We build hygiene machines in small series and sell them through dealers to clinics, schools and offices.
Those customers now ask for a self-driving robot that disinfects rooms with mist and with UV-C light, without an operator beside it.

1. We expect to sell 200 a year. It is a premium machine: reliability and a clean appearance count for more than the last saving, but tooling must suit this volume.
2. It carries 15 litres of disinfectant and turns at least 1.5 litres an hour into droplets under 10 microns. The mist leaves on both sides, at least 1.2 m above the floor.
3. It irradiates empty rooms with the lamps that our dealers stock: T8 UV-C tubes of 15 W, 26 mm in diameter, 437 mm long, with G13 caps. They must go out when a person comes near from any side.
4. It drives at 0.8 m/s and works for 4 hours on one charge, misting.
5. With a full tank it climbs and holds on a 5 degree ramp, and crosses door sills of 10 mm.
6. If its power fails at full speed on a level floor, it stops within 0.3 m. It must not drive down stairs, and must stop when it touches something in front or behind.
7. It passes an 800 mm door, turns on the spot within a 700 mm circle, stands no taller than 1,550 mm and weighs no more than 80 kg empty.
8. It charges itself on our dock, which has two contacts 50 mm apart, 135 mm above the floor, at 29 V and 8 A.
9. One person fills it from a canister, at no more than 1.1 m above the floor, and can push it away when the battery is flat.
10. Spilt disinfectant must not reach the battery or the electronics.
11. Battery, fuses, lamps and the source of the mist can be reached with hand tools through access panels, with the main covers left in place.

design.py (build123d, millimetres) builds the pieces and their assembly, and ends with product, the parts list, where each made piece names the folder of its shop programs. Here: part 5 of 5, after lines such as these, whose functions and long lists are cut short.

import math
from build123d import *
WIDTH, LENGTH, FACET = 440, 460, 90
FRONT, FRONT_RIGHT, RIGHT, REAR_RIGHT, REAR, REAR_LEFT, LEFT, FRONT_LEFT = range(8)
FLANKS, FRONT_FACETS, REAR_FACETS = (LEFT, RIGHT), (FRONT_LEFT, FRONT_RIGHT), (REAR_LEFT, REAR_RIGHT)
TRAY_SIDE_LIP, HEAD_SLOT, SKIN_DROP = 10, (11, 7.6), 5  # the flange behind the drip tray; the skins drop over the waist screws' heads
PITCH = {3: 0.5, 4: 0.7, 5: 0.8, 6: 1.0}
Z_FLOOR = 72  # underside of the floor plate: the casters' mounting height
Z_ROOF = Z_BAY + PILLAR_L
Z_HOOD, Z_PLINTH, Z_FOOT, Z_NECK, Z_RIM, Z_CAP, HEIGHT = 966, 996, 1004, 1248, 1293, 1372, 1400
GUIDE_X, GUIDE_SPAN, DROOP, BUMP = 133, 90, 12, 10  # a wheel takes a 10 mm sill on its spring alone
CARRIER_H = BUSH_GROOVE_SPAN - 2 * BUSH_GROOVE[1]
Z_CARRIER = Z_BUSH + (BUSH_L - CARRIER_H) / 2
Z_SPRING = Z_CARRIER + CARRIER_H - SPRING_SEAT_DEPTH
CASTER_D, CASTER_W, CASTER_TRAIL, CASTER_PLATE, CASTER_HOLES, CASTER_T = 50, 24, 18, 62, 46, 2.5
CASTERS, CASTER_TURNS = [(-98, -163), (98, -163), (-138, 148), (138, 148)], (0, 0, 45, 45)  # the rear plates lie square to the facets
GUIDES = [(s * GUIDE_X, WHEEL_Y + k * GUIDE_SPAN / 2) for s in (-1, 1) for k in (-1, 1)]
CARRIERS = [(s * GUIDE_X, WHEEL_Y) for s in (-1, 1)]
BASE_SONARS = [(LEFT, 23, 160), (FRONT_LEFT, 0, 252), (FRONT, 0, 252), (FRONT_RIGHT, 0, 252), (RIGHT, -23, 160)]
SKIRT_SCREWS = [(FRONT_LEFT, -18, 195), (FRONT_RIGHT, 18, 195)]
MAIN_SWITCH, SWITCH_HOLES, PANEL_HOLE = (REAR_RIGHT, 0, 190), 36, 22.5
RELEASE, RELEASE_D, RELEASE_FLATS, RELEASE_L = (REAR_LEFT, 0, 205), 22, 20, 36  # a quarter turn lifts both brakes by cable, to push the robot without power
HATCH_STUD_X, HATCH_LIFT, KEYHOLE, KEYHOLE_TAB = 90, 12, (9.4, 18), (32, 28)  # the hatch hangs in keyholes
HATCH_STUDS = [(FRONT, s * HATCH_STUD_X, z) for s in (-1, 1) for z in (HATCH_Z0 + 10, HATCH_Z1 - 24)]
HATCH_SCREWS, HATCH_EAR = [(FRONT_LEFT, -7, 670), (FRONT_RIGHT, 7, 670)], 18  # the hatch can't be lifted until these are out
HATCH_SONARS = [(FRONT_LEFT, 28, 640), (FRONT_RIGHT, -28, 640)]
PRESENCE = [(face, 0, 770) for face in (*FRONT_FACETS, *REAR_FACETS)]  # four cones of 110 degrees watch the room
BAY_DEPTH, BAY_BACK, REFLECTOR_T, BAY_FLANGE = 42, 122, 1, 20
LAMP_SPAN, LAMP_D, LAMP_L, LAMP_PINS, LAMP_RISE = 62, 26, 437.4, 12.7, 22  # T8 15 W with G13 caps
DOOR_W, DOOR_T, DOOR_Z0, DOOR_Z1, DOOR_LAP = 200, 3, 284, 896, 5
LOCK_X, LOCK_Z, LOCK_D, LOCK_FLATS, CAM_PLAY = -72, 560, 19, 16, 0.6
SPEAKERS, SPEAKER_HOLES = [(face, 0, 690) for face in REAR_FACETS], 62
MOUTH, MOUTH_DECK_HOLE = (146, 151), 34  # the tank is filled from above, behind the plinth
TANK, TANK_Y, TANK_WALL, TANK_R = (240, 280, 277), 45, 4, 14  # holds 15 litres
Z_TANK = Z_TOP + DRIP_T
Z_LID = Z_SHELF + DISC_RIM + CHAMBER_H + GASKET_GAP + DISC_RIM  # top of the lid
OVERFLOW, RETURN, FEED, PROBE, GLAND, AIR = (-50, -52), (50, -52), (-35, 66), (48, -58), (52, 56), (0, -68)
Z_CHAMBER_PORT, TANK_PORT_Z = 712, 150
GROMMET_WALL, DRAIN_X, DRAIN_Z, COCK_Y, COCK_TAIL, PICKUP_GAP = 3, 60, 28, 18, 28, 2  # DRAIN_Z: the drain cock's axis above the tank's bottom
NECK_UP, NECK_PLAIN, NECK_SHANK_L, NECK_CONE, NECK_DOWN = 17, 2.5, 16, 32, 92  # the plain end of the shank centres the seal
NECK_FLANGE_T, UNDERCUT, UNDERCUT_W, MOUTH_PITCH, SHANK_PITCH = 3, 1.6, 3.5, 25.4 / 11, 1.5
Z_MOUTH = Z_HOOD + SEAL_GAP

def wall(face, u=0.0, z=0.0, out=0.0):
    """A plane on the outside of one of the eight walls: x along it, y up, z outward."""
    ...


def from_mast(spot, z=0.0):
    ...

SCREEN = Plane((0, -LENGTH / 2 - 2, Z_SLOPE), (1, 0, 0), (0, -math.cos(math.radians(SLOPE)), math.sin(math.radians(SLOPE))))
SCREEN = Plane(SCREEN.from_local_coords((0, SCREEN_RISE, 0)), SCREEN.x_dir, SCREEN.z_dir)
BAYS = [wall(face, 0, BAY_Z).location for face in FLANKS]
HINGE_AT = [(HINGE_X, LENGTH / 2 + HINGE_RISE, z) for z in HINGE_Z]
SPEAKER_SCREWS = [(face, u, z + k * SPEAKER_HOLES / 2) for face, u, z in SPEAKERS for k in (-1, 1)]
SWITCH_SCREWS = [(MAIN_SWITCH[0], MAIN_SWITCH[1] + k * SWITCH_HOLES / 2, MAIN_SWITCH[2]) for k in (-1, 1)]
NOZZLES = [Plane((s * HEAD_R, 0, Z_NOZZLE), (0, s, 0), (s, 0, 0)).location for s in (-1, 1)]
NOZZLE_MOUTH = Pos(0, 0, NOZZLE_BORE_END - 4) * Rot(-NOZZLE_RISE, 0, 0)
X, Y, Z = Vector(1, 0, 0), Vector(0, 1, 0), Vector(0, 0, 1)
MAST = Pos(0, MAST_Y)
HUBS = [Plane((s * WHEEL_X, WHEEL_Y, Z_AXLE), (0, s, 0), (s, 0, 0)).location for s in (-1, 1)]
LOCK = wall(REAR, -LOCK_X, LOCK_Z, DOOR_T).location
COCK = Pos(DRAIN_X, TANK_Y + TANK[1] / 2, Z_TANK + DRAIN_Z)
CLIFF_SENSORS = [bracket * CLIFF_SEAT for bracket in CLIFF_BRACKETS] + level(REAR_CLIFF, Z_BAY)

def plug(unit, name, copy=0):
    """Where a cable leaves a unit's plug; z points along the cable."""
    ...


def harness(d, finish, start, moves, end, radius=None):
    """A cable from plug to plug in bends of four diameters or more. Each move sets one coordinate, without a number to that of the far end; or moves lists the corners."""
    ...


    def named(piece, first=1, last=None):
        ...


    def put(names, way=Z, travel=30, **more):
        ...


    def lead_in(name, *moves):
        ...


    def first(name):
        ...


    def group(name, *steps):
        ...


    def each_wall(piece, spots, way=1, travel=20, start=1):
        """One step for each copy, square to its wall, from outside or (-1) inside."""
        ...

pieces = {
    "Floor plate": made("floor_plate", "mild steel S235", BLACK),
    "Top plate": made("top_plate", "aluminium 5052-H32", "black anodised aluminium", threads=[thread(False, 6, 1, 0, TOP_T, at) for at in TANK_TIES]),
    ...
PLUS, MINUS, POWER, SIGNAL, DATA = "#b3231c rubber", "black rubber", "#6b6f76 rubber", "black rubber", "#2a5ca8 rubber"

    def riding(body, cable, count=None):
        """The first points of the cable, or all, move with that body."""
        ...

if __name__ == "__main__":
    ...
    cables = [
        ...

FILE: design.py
        riding("hatch", harness(3.5, DATA, plug("Camera", "usb"), "z813 y z", plug("Touch panel", "camera")), 2),
        harness(3, SIGNAL, plug("Speaker", "lead", 0), "z639 x-126 y-99 z y x", plug("Touch panel", "speaker left")),
        harness(3, SIGNAL, plug("Speaker", "lead", 1), "y96 z x y", plug("Touch panel", "speaker right")),
    ]

    SIDES, CORNERS = ("left", "right"), ("front left", "front right", "rear left", "rear right")

    def drive_unit(k):
        two = (2 * k - 1, 2 * k)
        return group(f"{SIDES[k - 1]} drive", first(f"Wheel carrier-{k}"), put(named("Guide bush", *two), Z, 70), put(named("Circlip", *two)), put(named("Circlip", *(n + 4 for n in two)), -Z),
                     put([f"Hub stator-{k}", f"Hub wheel-{k}"], -Z, 30), put(f"Axle clamp-{k}", -Z), put(named("Clamp screw", *two), -Z),
                     put(f"Suspension spring-{k}"), put(named("Guide", *two), Z, 200), put(named("Bump washer", *two), -Z))

    def lamp_bay(k):
        out, four, two = wall(FLANKS[k - 1]).z_dir, (4 * k - 3, 4 * k), (2 * k - 1, 2 * k)
        return [
            group(f"bay {k}", first(f"Reflector-{k}"), put(named("Guard clinch nut", *four), -out), put(named("Lamp holder", *four), out, 50), put(named("Holder screw", *four), -out),
                  put(f"Ballast-{k}", -out), put(named("Ballast screw", *two), out, 50)),
            group(f"guard {k}", first(f"Guard frame-{k}"), put(named("Cross rod", 3 * k - 2, 3 * k), out), put(named("Upright rod", *two), -out)),
        ]

    def fit_lamps(k):
        out, two = wall(FLANKS[k - 1]).z_dir, (2 * k - 1, 2 * k)
        lamps = [put(f"UV lamp-{n}", out, 50, turn={"at": list((BAYS[k - 1] * Pos(s * LAMP_SPAN / 2, 0, LAMP_RISE - BAY_DEPTH)).position), "axis": [0, 0, 1], "angle": 90}) for n, s in zip(two, (-1, 1))]
        return [*lamps, put(f"@guard {k}", out), put(named("Guard screw", 4 * k - 3, 4 * k), out)]

    inward = -SCREEN.z_dir
    order = [
        first("Floor plate-1"),
        *(put([f"Caster plate-{k}", f"Caster fork-{k}", f"Caster wheel-{k}"], -Z) for k in range(1, 5)),
        put(named("Caster screw", 1, 16), -Z, 80), put(named("Cliff sensor", 3, 4)), put(named("Pillar", 1, 4)),
        group("battery cover", first("Battery cover-1"), put(named("Standoff", 1, 6), -Z), put(named("Base clinch nut", 1, 2), -Y), put("Base clinch nut-3", -X), put("Base clinch nut-4", X),
              put(["Motor driver-1", "Contactor-1"], Z, 70), put(named("Standoff screw", 1, 6), Z, 70)),
        put("@battery cover", Z, 200), put("Earth lug-1"), put(named("Floor screw", 1, 5), Z, 200),
        group("drawer", first("Battery drawer-1"), put(named("Battery stop", 1, 2), Z, 50), put("Battery pad-1", Y), put("Battery pad-2", -Y),
              put("Drawer handle-1", Y), put(named("Handle screw", 1, 2), -Y), put("Battery-1", Z, 130)),
        put("@drawer", Y, 440), put(named("Battery screw", 1, 2), Y), put("Catch screw-1", -X), put("Catch screw-2", X),
        drive_unit(1), drive_unit(2), put("@left drive", Z, 100), put("@right drive", Z, 100),
        put(named("Strut washer", 1, 8), -Z), put(named("Strut screw", 1, 8), -Z),
        group("tray", first("Lidar tray-1"), *each_wall("Skirt clinch nut", SKIRT_SCREWS, -1, 10)),
        *(group(f"cliff {k}", first(f"Cliff bracket-{k}"), put(f"Cliff sensor-{k}", way, 10), put(f"Cliff nut-{k}", -way, 10))
          for k, way in enumerate((Plane(place).z_dir for place in CLIFF_SENSORS[:2]), 1)),
        group("top plate", first("Top plate-1"), put(named("Post", 1, 4)), put(named("Post screw", 1, 4), -Z), put(named("Trunk grommet", 1, 2)),
              put(named("Bump stop", 1, 2), -Z), put(named("Bump stop screw", 1, 2)), put(named("Buffer", 1, 2), -Z), put("@cliff 1", -Z), put("@cliff 2", -Z), put(named("Cliff screw", 1, 4), -Z, 50),
              put("Lidar-1", -Z), put(named("Lidar screw", 1, 4)), put("@tray", -Z, 90), put(named("Tray screw", 1, 2), -Z, 90),
              put(named("Tank rod", 1, 2)), put(named("Rod nut", 1, 2), -Z)),
        put("@top plate", Z, 130), put(named("Strut washer", 9, 16)), put(named("Strut screw", 9, 16)),  # two clamps hold the plate down on the springs meanwhile
        group("band", first("Base band-1"), *each_wall("Sonar", BASE_SONARS[1:4], -1, start=2)), put("@band", -Y, 110),
        group("skirt", first("Front skirt-1"), put("Bumper-1", -Y, 110)), put("@skirt", -Y, 110), *each_wall("Skirt screw", SKIRT_SCREWS),
        group("base cover", first("Base cover-1"), put("Sonar-1", X), put("Sonar-5", -X), put(named("Base clinch nut", 5, 8), -Y),
              *each_wall("Main switch", [MAIN_SWITCH], -1), *each_wall("Rear screw", SWITCH_SCREWS),
              put(["Release body-1", "Release lever-1"], wall(*RELEASE).z_dir, 50), *each_wall("Release nut", [RELEASE], -1, 50)),
        put("@base cover", Y, 380), put(named("Cover screw", 1, 4) + named("Hem screw", 1, 6), -Z), put(named("Waist screw", 1, 12)),
        group("drip tray", first("Drip tray-1"), put("Drip pipe-1", -Z)), put("@drip tray", Z, 870),
        group("tank", first("Tank-1"), put("Tank socket-1", Y), put(["Filler grommet-1", *named("Pipe grommet", 1, 2), *named("Hose grommet", 1, 2)]), put(named("Hose grommet", 4, 5), Y),
              put(["Cock body-1", "Cock plug-1"], Y, 40), lead_in("Drain pickup-1", -20 * Y, (TANK_PORT_Z - DRAIN_Z) * Z - DRAIN_X * X, 110 * Y),  # by hand, through the clean-out
              put("Cleanout seal-1", Y), put("Cleanout cap-1", Y), put("Tank probe-1", Z, 275)),
        put("@tank", Z, 660), put("Tank bar-1"), put(named("Tank nut", 1, 2)),
        group("shelf", first("Shelf-1"), put(named("Tie clinch nut", 1, 4) + named("Shelf clinch nut", 1, 2), -Z), put(named("Shelf clinch nut", 3, 5), -Y), put("Door switch-1", Y), put(named("Shelf unit screw", 3, 4), Y),
              put("Filler grommet-2")),
        put("@shelf", Z, 420), put(["Shelf screw-1", "Shelf screw-3"], X), put(["Shelf screw-2", "Shelf screw-4"], -X),
        group("drain", first("Drain hose-1"), put("Drain clip-1", X)), lead_in("@drain", -25 * X, 60 * Y), put("Hose holder-1", Z, 50), put("Shelf unit screw-5", Y),
        group("spill", first("Spill valve-1"), put("Spill hose-1", -Z), put("Drain clip-2", -Z, 215)), put("@spill", Y, 50),
        group("chamber", first("Chamber floor-1"), put("Overflow pipe-1", -Z, 120), put("Chamber wall-1"), put("Chamber socket-1", Y, 50), put("Valve seal-1", -Z), put("Return valve-1", -Z),
              put("Atomiser-1", Z, 190), put(named("Atomiser screw", 1, 2), Z, 190), put("Cleanout seal-2", Y), put("Cleanout cap-2", Y)),
        put("@chamber", Z, 420), put(named("Tie rod", 1, 4)), put(named("Tie nut", 1, 4), Z, 220), put("Chamber gasket-1", Z, 40),
        group("lid", first("Chamber lid-1"), put("Riser-1"), put("Baffle-1", -Z), put(named("Baffle screw", 1, 2), -Z, 50), put("Blower gasket-1"), put("Blower-1"), put(named("Blower screw", 1, 2), -Z),
              put(["Gland-1", "Pipe grommet-3", "Hose grommet-3"]), put("Chamber probe-1", Z, 150)),
        put("@lid", Z, 250), put(named("Lid nut", 1, 4)),
        group("pump", first("Pump-1"), put("Suction hose-1", -Z), put("Hose clip-2", -Z, 50), put("Hose clip-1", -Z), put("Strainer-1", -Z)),
        put("@pump", Z, 350), put(named("Shelf unit screw", 1, 2), Z, 100),
        group("feed", first("Feed hose-1"), put("Hose clip-3", -Z)), put("@feed", Z, 150),
        group("filler hose", first("Filler hose-1"), put("Filler clip-1", Z, 40)), put("@filler hose", Z, 420),
        group("board", first("Board plate-1"), put(named("Standoff", 7, 21), Y), put(["IO board-1", "Computer-1", "Router-1", "Fuse block-1"], -Y), put(named("Standoff screw", 7, 21), -Y, 60)),
        put("@board", -Y, 50), put(named("Plate screw", 1, 4), -Y),
        group("deck", first("Deck plate-1"), put(named("Hood rest", 1, 5)), put(named("Spacer screw", 5, 9), -Z)), put("@deck", Z, 400),
        group("mast plate", first("Mast plate-1"), put(named("Deck spacer", 1, 4)), put(named("Spacer screw", 1, 4), -Z)), put("@mast plate", Z, 400), put(named("Deck screw", 1, 4)),
        *lamp_bay(1), *lamp_bay(2),
        group("front skin", first("Front skin-1"), put("Seam strip-1", -X), put("Seam strip-2", X), *each_wall("Hatch clinch nut", HATCH_SCREWS, -1, 10),
              *each_wall("Presence sensor", PRESENCE[:2], 1, 30), *each_wall("Presence nut", PRESENCE[:2], -1, 30), put("Range sensor-1", -Y), put("Range nut-1", Y), put("@bay 1", X, 60), put("@bay 2", -X, 60)),
        lead_in("@front skin", SKIN_DROP * Z, -430 * Y), put(named("Shoulder screw", 1, 4)), *fit_lamps(1), *fit_lamps(2),
        group("door", first("Door-1"), put(named("Hinge clinch nut", 1, 4), -Y), put(["Lock body-1", "Lock plug-1"], Y), put("Lock nut-1", -Y), put("Lock cam-1", -Y), put("Cam washer-1", -Y), put("Cam screw-1", -Y)),
        group("rear skin", first("Rear skin-1"), *each_wall("Speaker", SPEAKERS, -1), *each_wall("Speaker screw", SPEAKER_SCREWS),
              *each_wall("Presence sensor", PRESENCE[2:], 1, 30, 3), *each_wall("Presence nut", PRESENCE[2:], -1, 30, 3)),
        lead_in("@rear skin", SKIN_DROP * Z, 110 * Y), put(named("Shoulder screw", 5, 8)),
        lead_in("Jamb-1", -36 * Z, -33 * X, 50 * Y), put(named("Jamb screw", 1, 2)),
        {**lead_in("@door", 14 * X, 40 * Y), "turn": {"at": [-DOOR_W / 2, LENGTH / 2, LOCK_Z], "axis": [0, 0, 1], "angle": 1}},  # hooked in by its cam
        *(put([f"Frame leaf-{k}", f"Door leaf-{k}"], Y) for k in (1, 2)), put(named("Frame leaf screw", 1, 4) + named("Door leaf screw", 1, 4), Y),
        group("bezel", first("Screen bezel-1"), put(["Bezel gasket-1", "Glass gasket-1"], inward)),
        group("hood", first("Hood-1"), put("@bezel", -inward), put("Touch panel-1", inward, 40),
              *(step for k in (1, 2) for step in (group(f"clamp {k}", first(f"Screen clamp-{k}"), put(f"Screen clinch nut-{k}", inward)), put(f"@clamp {k}", inward, 35))),
              put(named("Bezel screw", 1, 4), inward), put(named("Screen screw", 1, 2), -inward),
              put("Stop button-1", Z, 80), put("Stop nut-1", -Z, 75), put("Flank sensor-1", X), put("Flank sensor-2", -X),
              put("Filler seal-1"), put("Filler neck-1", Z, 90), put("Filler nut-1", -Z, 90), put("Filler cap-1")),
        put("@hood", Z, 550),  # the neck's tail enters the filler hose, whose clip is tightened through the door
        put("Riser grommet-1", Z, 350),
        group("plinth", first("Plinth-1"), put(named("Plinth sleeve", 1, 4), -Z)), put("@plinth", Z, 350),
        group("mast", first("Column-1"), put("Foot plate-1", -Z), put(named("Column screw", 1, 4), -Z), put("Head bowl-1")),
        put("@mast", Z, 320), put(named("Mast screw", 1, 4), Z, 60),
        group("manifold", first("Manifold-1"), put("Branch pipe-1", -X), put("Branch pipe-2", X), put("Riser seal-1", -Z), put("Cap stud-1")), put("@manifold", Z, 100),
        *(step for k, way in ((1, -X), (2, X)) for step in (group(f"nozzle {k}", first(f"Nozzle-{k}"), put(f"Nozzle seal-{k}", -way)), put(f"@nozzle {k}", way, 45))),
        put(named("Nozzle screw", 1, 2)),
        group("cap", first("Head cap-1"), put("Cap insert-1", -Z)), put("@cap"),
        # These come off first for service: with its two screws out the hatch lifts from its keyholes, and behind the battery door two screws free the drawer.
        group("hatch", first("Hatch-1"), put(named("Hatch stud", 1, 4), Y), put(named("Hatch button", 1, 4), Y),
              put(["Camera bezel-1", "Sonar bezel-1"], Y), put("Camera window-1", Y), put("Camera-1", Y), put(named("Camera screw", 1, 2), Y),
              *each_wall("Small sonar", [*HATCH_SONARS, (FRONT,)], -1)),
        lead_in("@hatch", HATCH_LIFT * Z, -90 * Y), *each_wall("Hatch screw", HATCH_SCREWS),
        group("battery door", first("Battery door-1"), put(["Charging block-1", "Rear bumper-1", "Dock receiver-1"], Y), put([*named("Rear screw", 3, 4), "Dock nut-1", "Sonar-6"], -Y),
              put(named("Charging contact", 1, 2), Y), put(named("Contact nut", 1, 2), -Y), put(named("Contact lug", 1, 2), -Y), put(named("Contact nut", 3, 4), -Y)),
        put("@battery door", Y, 60), put(named("Battery door screw", 1, 4), Y),
    ]

    def join(kind, base, *others):
        return [[other, base, kind] for other in others]

    joins = [
        # circlips in the ball bushes' grooves
        *(row for k in range(1, 5) for row in join("snap", f"Guide bush-{k}", f"Circlip-{k}", f"Circlip-{k + 4}")),
        # self-clinching nuts and standoffs: the sheet flows into their undercut
        *join("press", "Battery cover-1", *named("Base clinch nut", 1, 4)), *join("press", "Base cover-1", *named("Base clinch nut", 5, 8)), *join("press", "Lidar tray-1", *named("Skirt clinch nut", 1, 2)),
        *join("press", "Battery cover-1", *named("Standoff", 1, 6)), *join("press", "Board plate-1", *named("Standoff", 7, 21)),
        *join("press", "Shelf-1", *named("Tie clinch nut", 1, 4), *named("Shelf clinch nut", 1, 5)),
        *join("press", "Door-1", *named("Hinge clinch nut", 1, 4)), *join("press", "Front skin-1", *named("Hatch clinch nut", 1, 2)),
        *(row for k in (1, 2) for row in join("press", f"Reflector-{k}", *named("Guard clinch nut", 4 * k - 3, 4 * k)) + join("press", f"Screen clamp-{k}", f"Screen clinch nut-{k}")),
        *join("press", "Head cap-1", "Cap insert-1"),  # knurled, and melted into its boss
        # grommets and what they grip; their retaining beads and the barbs of pump and strainer are drawn plain
        *join("press", "Top plate-1", *named("Trunk grommet", 1, 2)), *join("press", "Hood-1", "Riser grommet-1"),
        *join("press", "Tank-1", "Filler grommet-1", *named("Pipe grommet", 1, 2), *named("Hose grommet", 1, 2), *named("Hose grommet", 4, 5)), *join("press", "Shelf-1", "Filler grommet-2"),
        *join("press", "Chamber lid-1", "Pipe grommet-3", "Hose grommet-3"),
        *join("press", "Pipe grommet-2", "Tank probe-1"), *join("press", "Pipe grommet-3", "Chamber probe-1"), *join("press", "Hose grommet-4", "Cock body-1"),
        *join("press", "Cock body-1", "Drain pickup-1", "Drain hose-1"), *join("press", "Pump-1", "Suction hose-1", "Feed hose-1"), *join("press", "Suction hose-1", "Strainer-1"),
        *join("press", "Spill valve-1", "Hose grommet-5", "Spill hose-1"), *join("press", "Filler hose-1", *named("Filler grommet", 1, 2), "Filler neck-1"),
        *join("clamp", "Spill hose-1", "Drain clip-2"), *join("clamp", "Filler hose-1", "Filler clip-1"),
        *join("clamp", "Suction hose-1", *named("Hose clip", 1, 2)), *join("clamp", "Feed hose-1", "Hose clip-3"), *join("clamp", "Drain hose-1", "Drain clip-1"),
        *(row for k in range(1, 5) for row in [[f"UV lamp-{k}", holder, "snap"] for holder in named("Lamp holder", 2 * k - 1, 2 * k)]),  # a quarter turn clicks the pins into the contact springs
        # solvent cement, self-adhesive backs and structural adhesive
        *join("glue", "Column-1", "Head bowl-1"), *join("glue", "Plinth-1", *named("Plinth sleeve", 1, 4)), *join("glue", "Screen bezel-1", "Bezel gasket-1", "Glass gasket-1"),
        *(row for k in (1, 2) for row in join("glue", f"Battery stop-{k}", f"Battery pad-{k}")), *join("glue", "Front skin-1", *named("Reflector", 1, 2)),
        *join("glue", "Front skirt-1", "Bumper-1"), *join("glue", "Battery door-1", "Rear bumper-1", "Sonar-6"), *join("glue", "Drip tray-1", "Drip pipe-1"),
        *join("glue", "Base cover-1", "Sonar-1", "Sonar-5"), *join("glue", "Base band-1", *named("Sonar", 2, 4)), *join("glue", "Hood-1", *named("Flank sensor", 1, 2)),
        *join("glue", "Hatch-1", "Camera bezel-1", "Sonar bezel-1", *named("Small sonar", 1, 2)), *join("glue", "Sonar bezel-1", "Small sonar-3"), *join("glue", "Camera bezel-1", "Camera window-1"),
        # stud and resistance welds
        *join("weld", "Hatch-1", *named("Hatch stud", 1, 4)), *join("weld", "Front skin-1", *named("Seam strip", 1, 2)), *join("weld", "Battery drawer-1", *named("Battery stop", 1, 2)),
        *(row for k in (1, 2) for row in join("weld", f"Guard frame-{k}", *named("Cross rod", 3 * k - 2, 3 * k))),
        *(row for k in (1, 2) for n in range(3 * k - 2, 3 * k + 1) for row in join("weld", f"Cross rod-{n}", *named("Upright rod", 2 * k - 1, 2 * k))),
        # hot-air welds in polypropylene and polyethylene
        *join("weld", "Tank-1", "Tank socket-1"), *join("weld", "Chamber wall-1", "Chamber socket-1"),
        *join("weld", "Chamber floor-1", "Chamber wall-1", "Overflow pipe-1"), *join("weld", "Chamber lid-1", "Riser-1"), *join("weld", "Manifold-1", *named("Branch pipe", 1, 2)),
    ]

    bodies = {"chassis": ["Floor plate-1"]}
    joints, stops, springs, drives = [], [], [], []
    for k, (side, hub) in enumerate(zip(SIDES, HUBS), 1):
        two = (2 * k - 1, 2 * k)
        bodies[f"{side} carrier"] = [f"Wheel carrier-{k}", f"Axle clamp-{k}", f"Hub stator-{k}", *named("Guide bush", *two), *named("Clamp screw", *two), *(f"Circlip-{n + m}" for n in two for m in (0, 4))]
        bodies[f"{side} wheel"] = [f"Hub wheel-{k}"]
        joints += [  # below 0 the wheel follows a dip in the floor
            {"name": f"{side} suspension", "type": "slide", "on": "chassis", "moves": f"{side} carrier", "at": [*GUIDES[two[0] - 1], Z_CARRIER + CARRIER_H / 2], "axis": [0, 0, 1], "range": [-DROOP, BUMP]},
            {"name": f"{side} wheel", "type": "hinge", "on": f"{side} carrier", "moves": f"{side} wheel", "at": list(hub.position), "axis": [1, 0, 0]},
        ]
        stops += [
            {"joint": f"{side} suspension", "at": -DROOP, "between": [f"Guide bush-{two[0]}", f"Bump washer-{two[0]}"]},
            {"joint": f"{side} suspension", "at": BUMP, "between": [f"Wheel carrier-{k}", f"Buffer-{k}"]},
        ]
        springs += [{"copy": f"Suspension spring-{k}", "from": [f"{side} carrier", [*CARRIERS[k - 1], Z_SPRING]], "to": ["chassis", [*CARRIERS[k - 1], Z_ROOF]]}]
        drives += [{"joint": f"{side} wheel", "by": [f"Hub stator-{k}", f"Hub wheel-{k}"], "rated": 5, "peak": 13, "speed": 655, "brake": True}]  # 0.8 m/s
    for k, (corner, (x, y)) in enumerate(zip(CORNERS, CASTERS), 1):
        bodies[f"{corner} fork"], bodies[f"{corner} caster"] = [f"Caster fork-{k}"], [f"Caster wheel-{k}"]
        joints += [
            {"name": f"{corner} swivel", "type": "hinge", "on": "chassis", "moves": f"{corner} fork", "at": [x, y, Z_FLOOR - 10], "axis": [0, 0, 1]},
            {"name": f"{corner} caster", "type": "hinge", "on": f"{corner} fork", "moves": f"{corner} caster", "at": [x, y - CASTER_TRAIL, CASTER_D / 2], "axis": [1, 0, 0]},
        ]
    bodies["door"] = ["Door-1", "Lock body-1", "Lock nut-1", *named("Door leaf", 1, 2), *named("Hinge clinch nut", 1, 4), *named("Door leaf screw", 1, 4)]
    bodies["lock"] = ["Lock plug-1", "Lock cam-1", "Cam washer-1", "Cam screw-1"]
    bodies["hatch"] = ["Hatch-1", *named("Hatch stud", 1, 4), *named("Hatch button", 1, 4), "Camera bezel-1", "Camera window-1", "Camera-1", *named("Camera screw", 1, 2), "Sonar bezel-1", *named("Small sonar", 1, 3)]
    bodies["cock"], bodies["filler cap"], bodies["brake release"] = ["Cock plug-1"], ["Filler cap-1"], ["Release lever-1"]
    hatch_screws = {f"{side} hatch screw": 10 * 360 for side in SIDES}
    for k, ((name, out), spot) in enumerate(zip(hatch_screws.items(), HATCH_SCREWS), 1):
        bodies[name], seat = [f"Hatch screw-{k}"], wall(*spot)
        joints += [{"name": name, "type": "screw", "on": "chassis", "moves": name, "at": list(seat.origin), "axis": list(seat.z_dir), "pitch": PITCH[4], "range": [0, out], "comes_out": True}]
    joints += [
        {"name": "door", "type": "hinge", "on": "chassis", "moves": "door", "at": list(HINGE_AT[0]), "axis": [0, 0, -1], "range": [0, 180], "after": {"lock": 90}, "holds_by": "hand"},
        {"name": "lock", "type": "hinge", "on": "door", "moves": "lock", "at": list(LOCK.position), "axis": [0, 1, 0], "range": [0, 90], "holds_by": ["Lock plug-1", "Lock body-1"]},
        {"name": "hatch", "type": "slide", "on": "chassis", "moves": "hatch", "at": list(wall(*HATCH_STUDS[0]).origin), "axis": [0, 0, 1], "range": [0, HATCH_LIFT], "after": hatch_screws, "lifts_off": True},
        {"name": "cock", "type": "hinge", "on": "chassis", "moves": "cock", "at": list((COCK * Pos(0, COCK_Y)).position), "axis": [0, 0, 1], "range": [0, 90], "holds_by": ["Cock plug-1", "Cock body-1"]},
        {"name": "filler cap", "type": "screw", "on": "chassis", "moves": "filler cap", "at": [*MOUTH, Z_MOUTH + NECK_UP], "axis": [0, 0, 1], "pitch": MOUTH_PITCH, "range": [0, 4 * 360], "comes_out": True},
        {"name": "brake release", "type": "hinge", "on": "chassis", "moves": "brake release", "at": list(wall(*RELEASE).origin), "axis": list(wall(*RELEASE).z_dir), "range": [0, 90],
         "holds_by": ["Release lever-1", "Release body-1"]},
    ]
    stops += [
        {"joint": "door", "at": 0, "between": ["Door-1", "Rear skin-1"]}, {"joint": "door", "at": 180, "between": ["Door leaf-1", "Frame leaf-1"]},
        {"joint": "hatch", "at": 0, "between": ["Hatch button-1", "Front skin-1"]}, {"joint": "hatch", "at": HATCH_LIFT, "between": ["Camera bezel-1", "Front skin-1"]},
        *({"joint": joint["name"], "at": at, "between": joint["holds_by"]} for joint in joints if joint["name"] in ("lock", "cock", "brake release") for at in joint["range"]),
    ]

    product = {
        "name": "Mist and UV-C disinfection robot",
        "yearly": 200,
        "pieces": pieces,
        "bodies": bodies,
        "joins": joins,
        "joints": joints,
        "stops": stops,
        "springs": springs,
        "drives": drives,
        "rolls": {"along": [0, -1, 0], "wheels": [*([f"{side} wheel", f"Hub wheel-{k}"] for k, side in enumerate(SIDES, 1)), *([f"{corner} caster", f"Caster wheel-{k}"] for k, corner in enumerate(CORNERS, 1))]},
        "tools": [{"on": "Tank-1", "at": [0, TANK_Y, Z_TANK + TANK[2] / 2], "payload_kg": 15}],
        "carries": [{"on": ["Tank-1"], "newtons": 150}],
        "cables": cables,
        "order": order,
        "show": [
            {"move": {f"{corner} swivel": 180 for corner in CORNERS}, "seconds": 0.5},
            {"light": True, "seconds": 0.5},
            {"move": {"roll": 700}, "seconds": 2},
            {"move": {f"{side} suspension": BUMP for side in SIDES}, "seconds": 0.3},
            {"move": {f"{side} suspension": 0 for side in SIDES}, "seconds": 0.3},
            {"move": {f"{corner} swivel": 0 for corner in CORNERS}, "seconds": 0.5},
            {"move": {"roll": 0}, "seconds": 2},
        ],
        "spec": {
            "size": [None, None, HEIGHT],
            "grams": 66000,
            "volts": 25.6, "watts": 240, "run_hours": 4,
            "flows": [
                *({"of": "air", "bar": 0.005, "in": list(from_mast(AIR, Z_LID + 10)), "out": list((MAST * place * NOZZLE_MOUTH * Pos(0, 0, 15)).position), "bore": 18} for place in NOZZLES),
                {"of": "water", "bar": 0.03, "in": list((COCK * Pos(0, -11)).position), "out": list((COCK * Pos(-28, COCK_Y)).position), "open": {"cock": 90}, "shut": {"cock": 0}, "bore": 5},
            ],
        },
    }
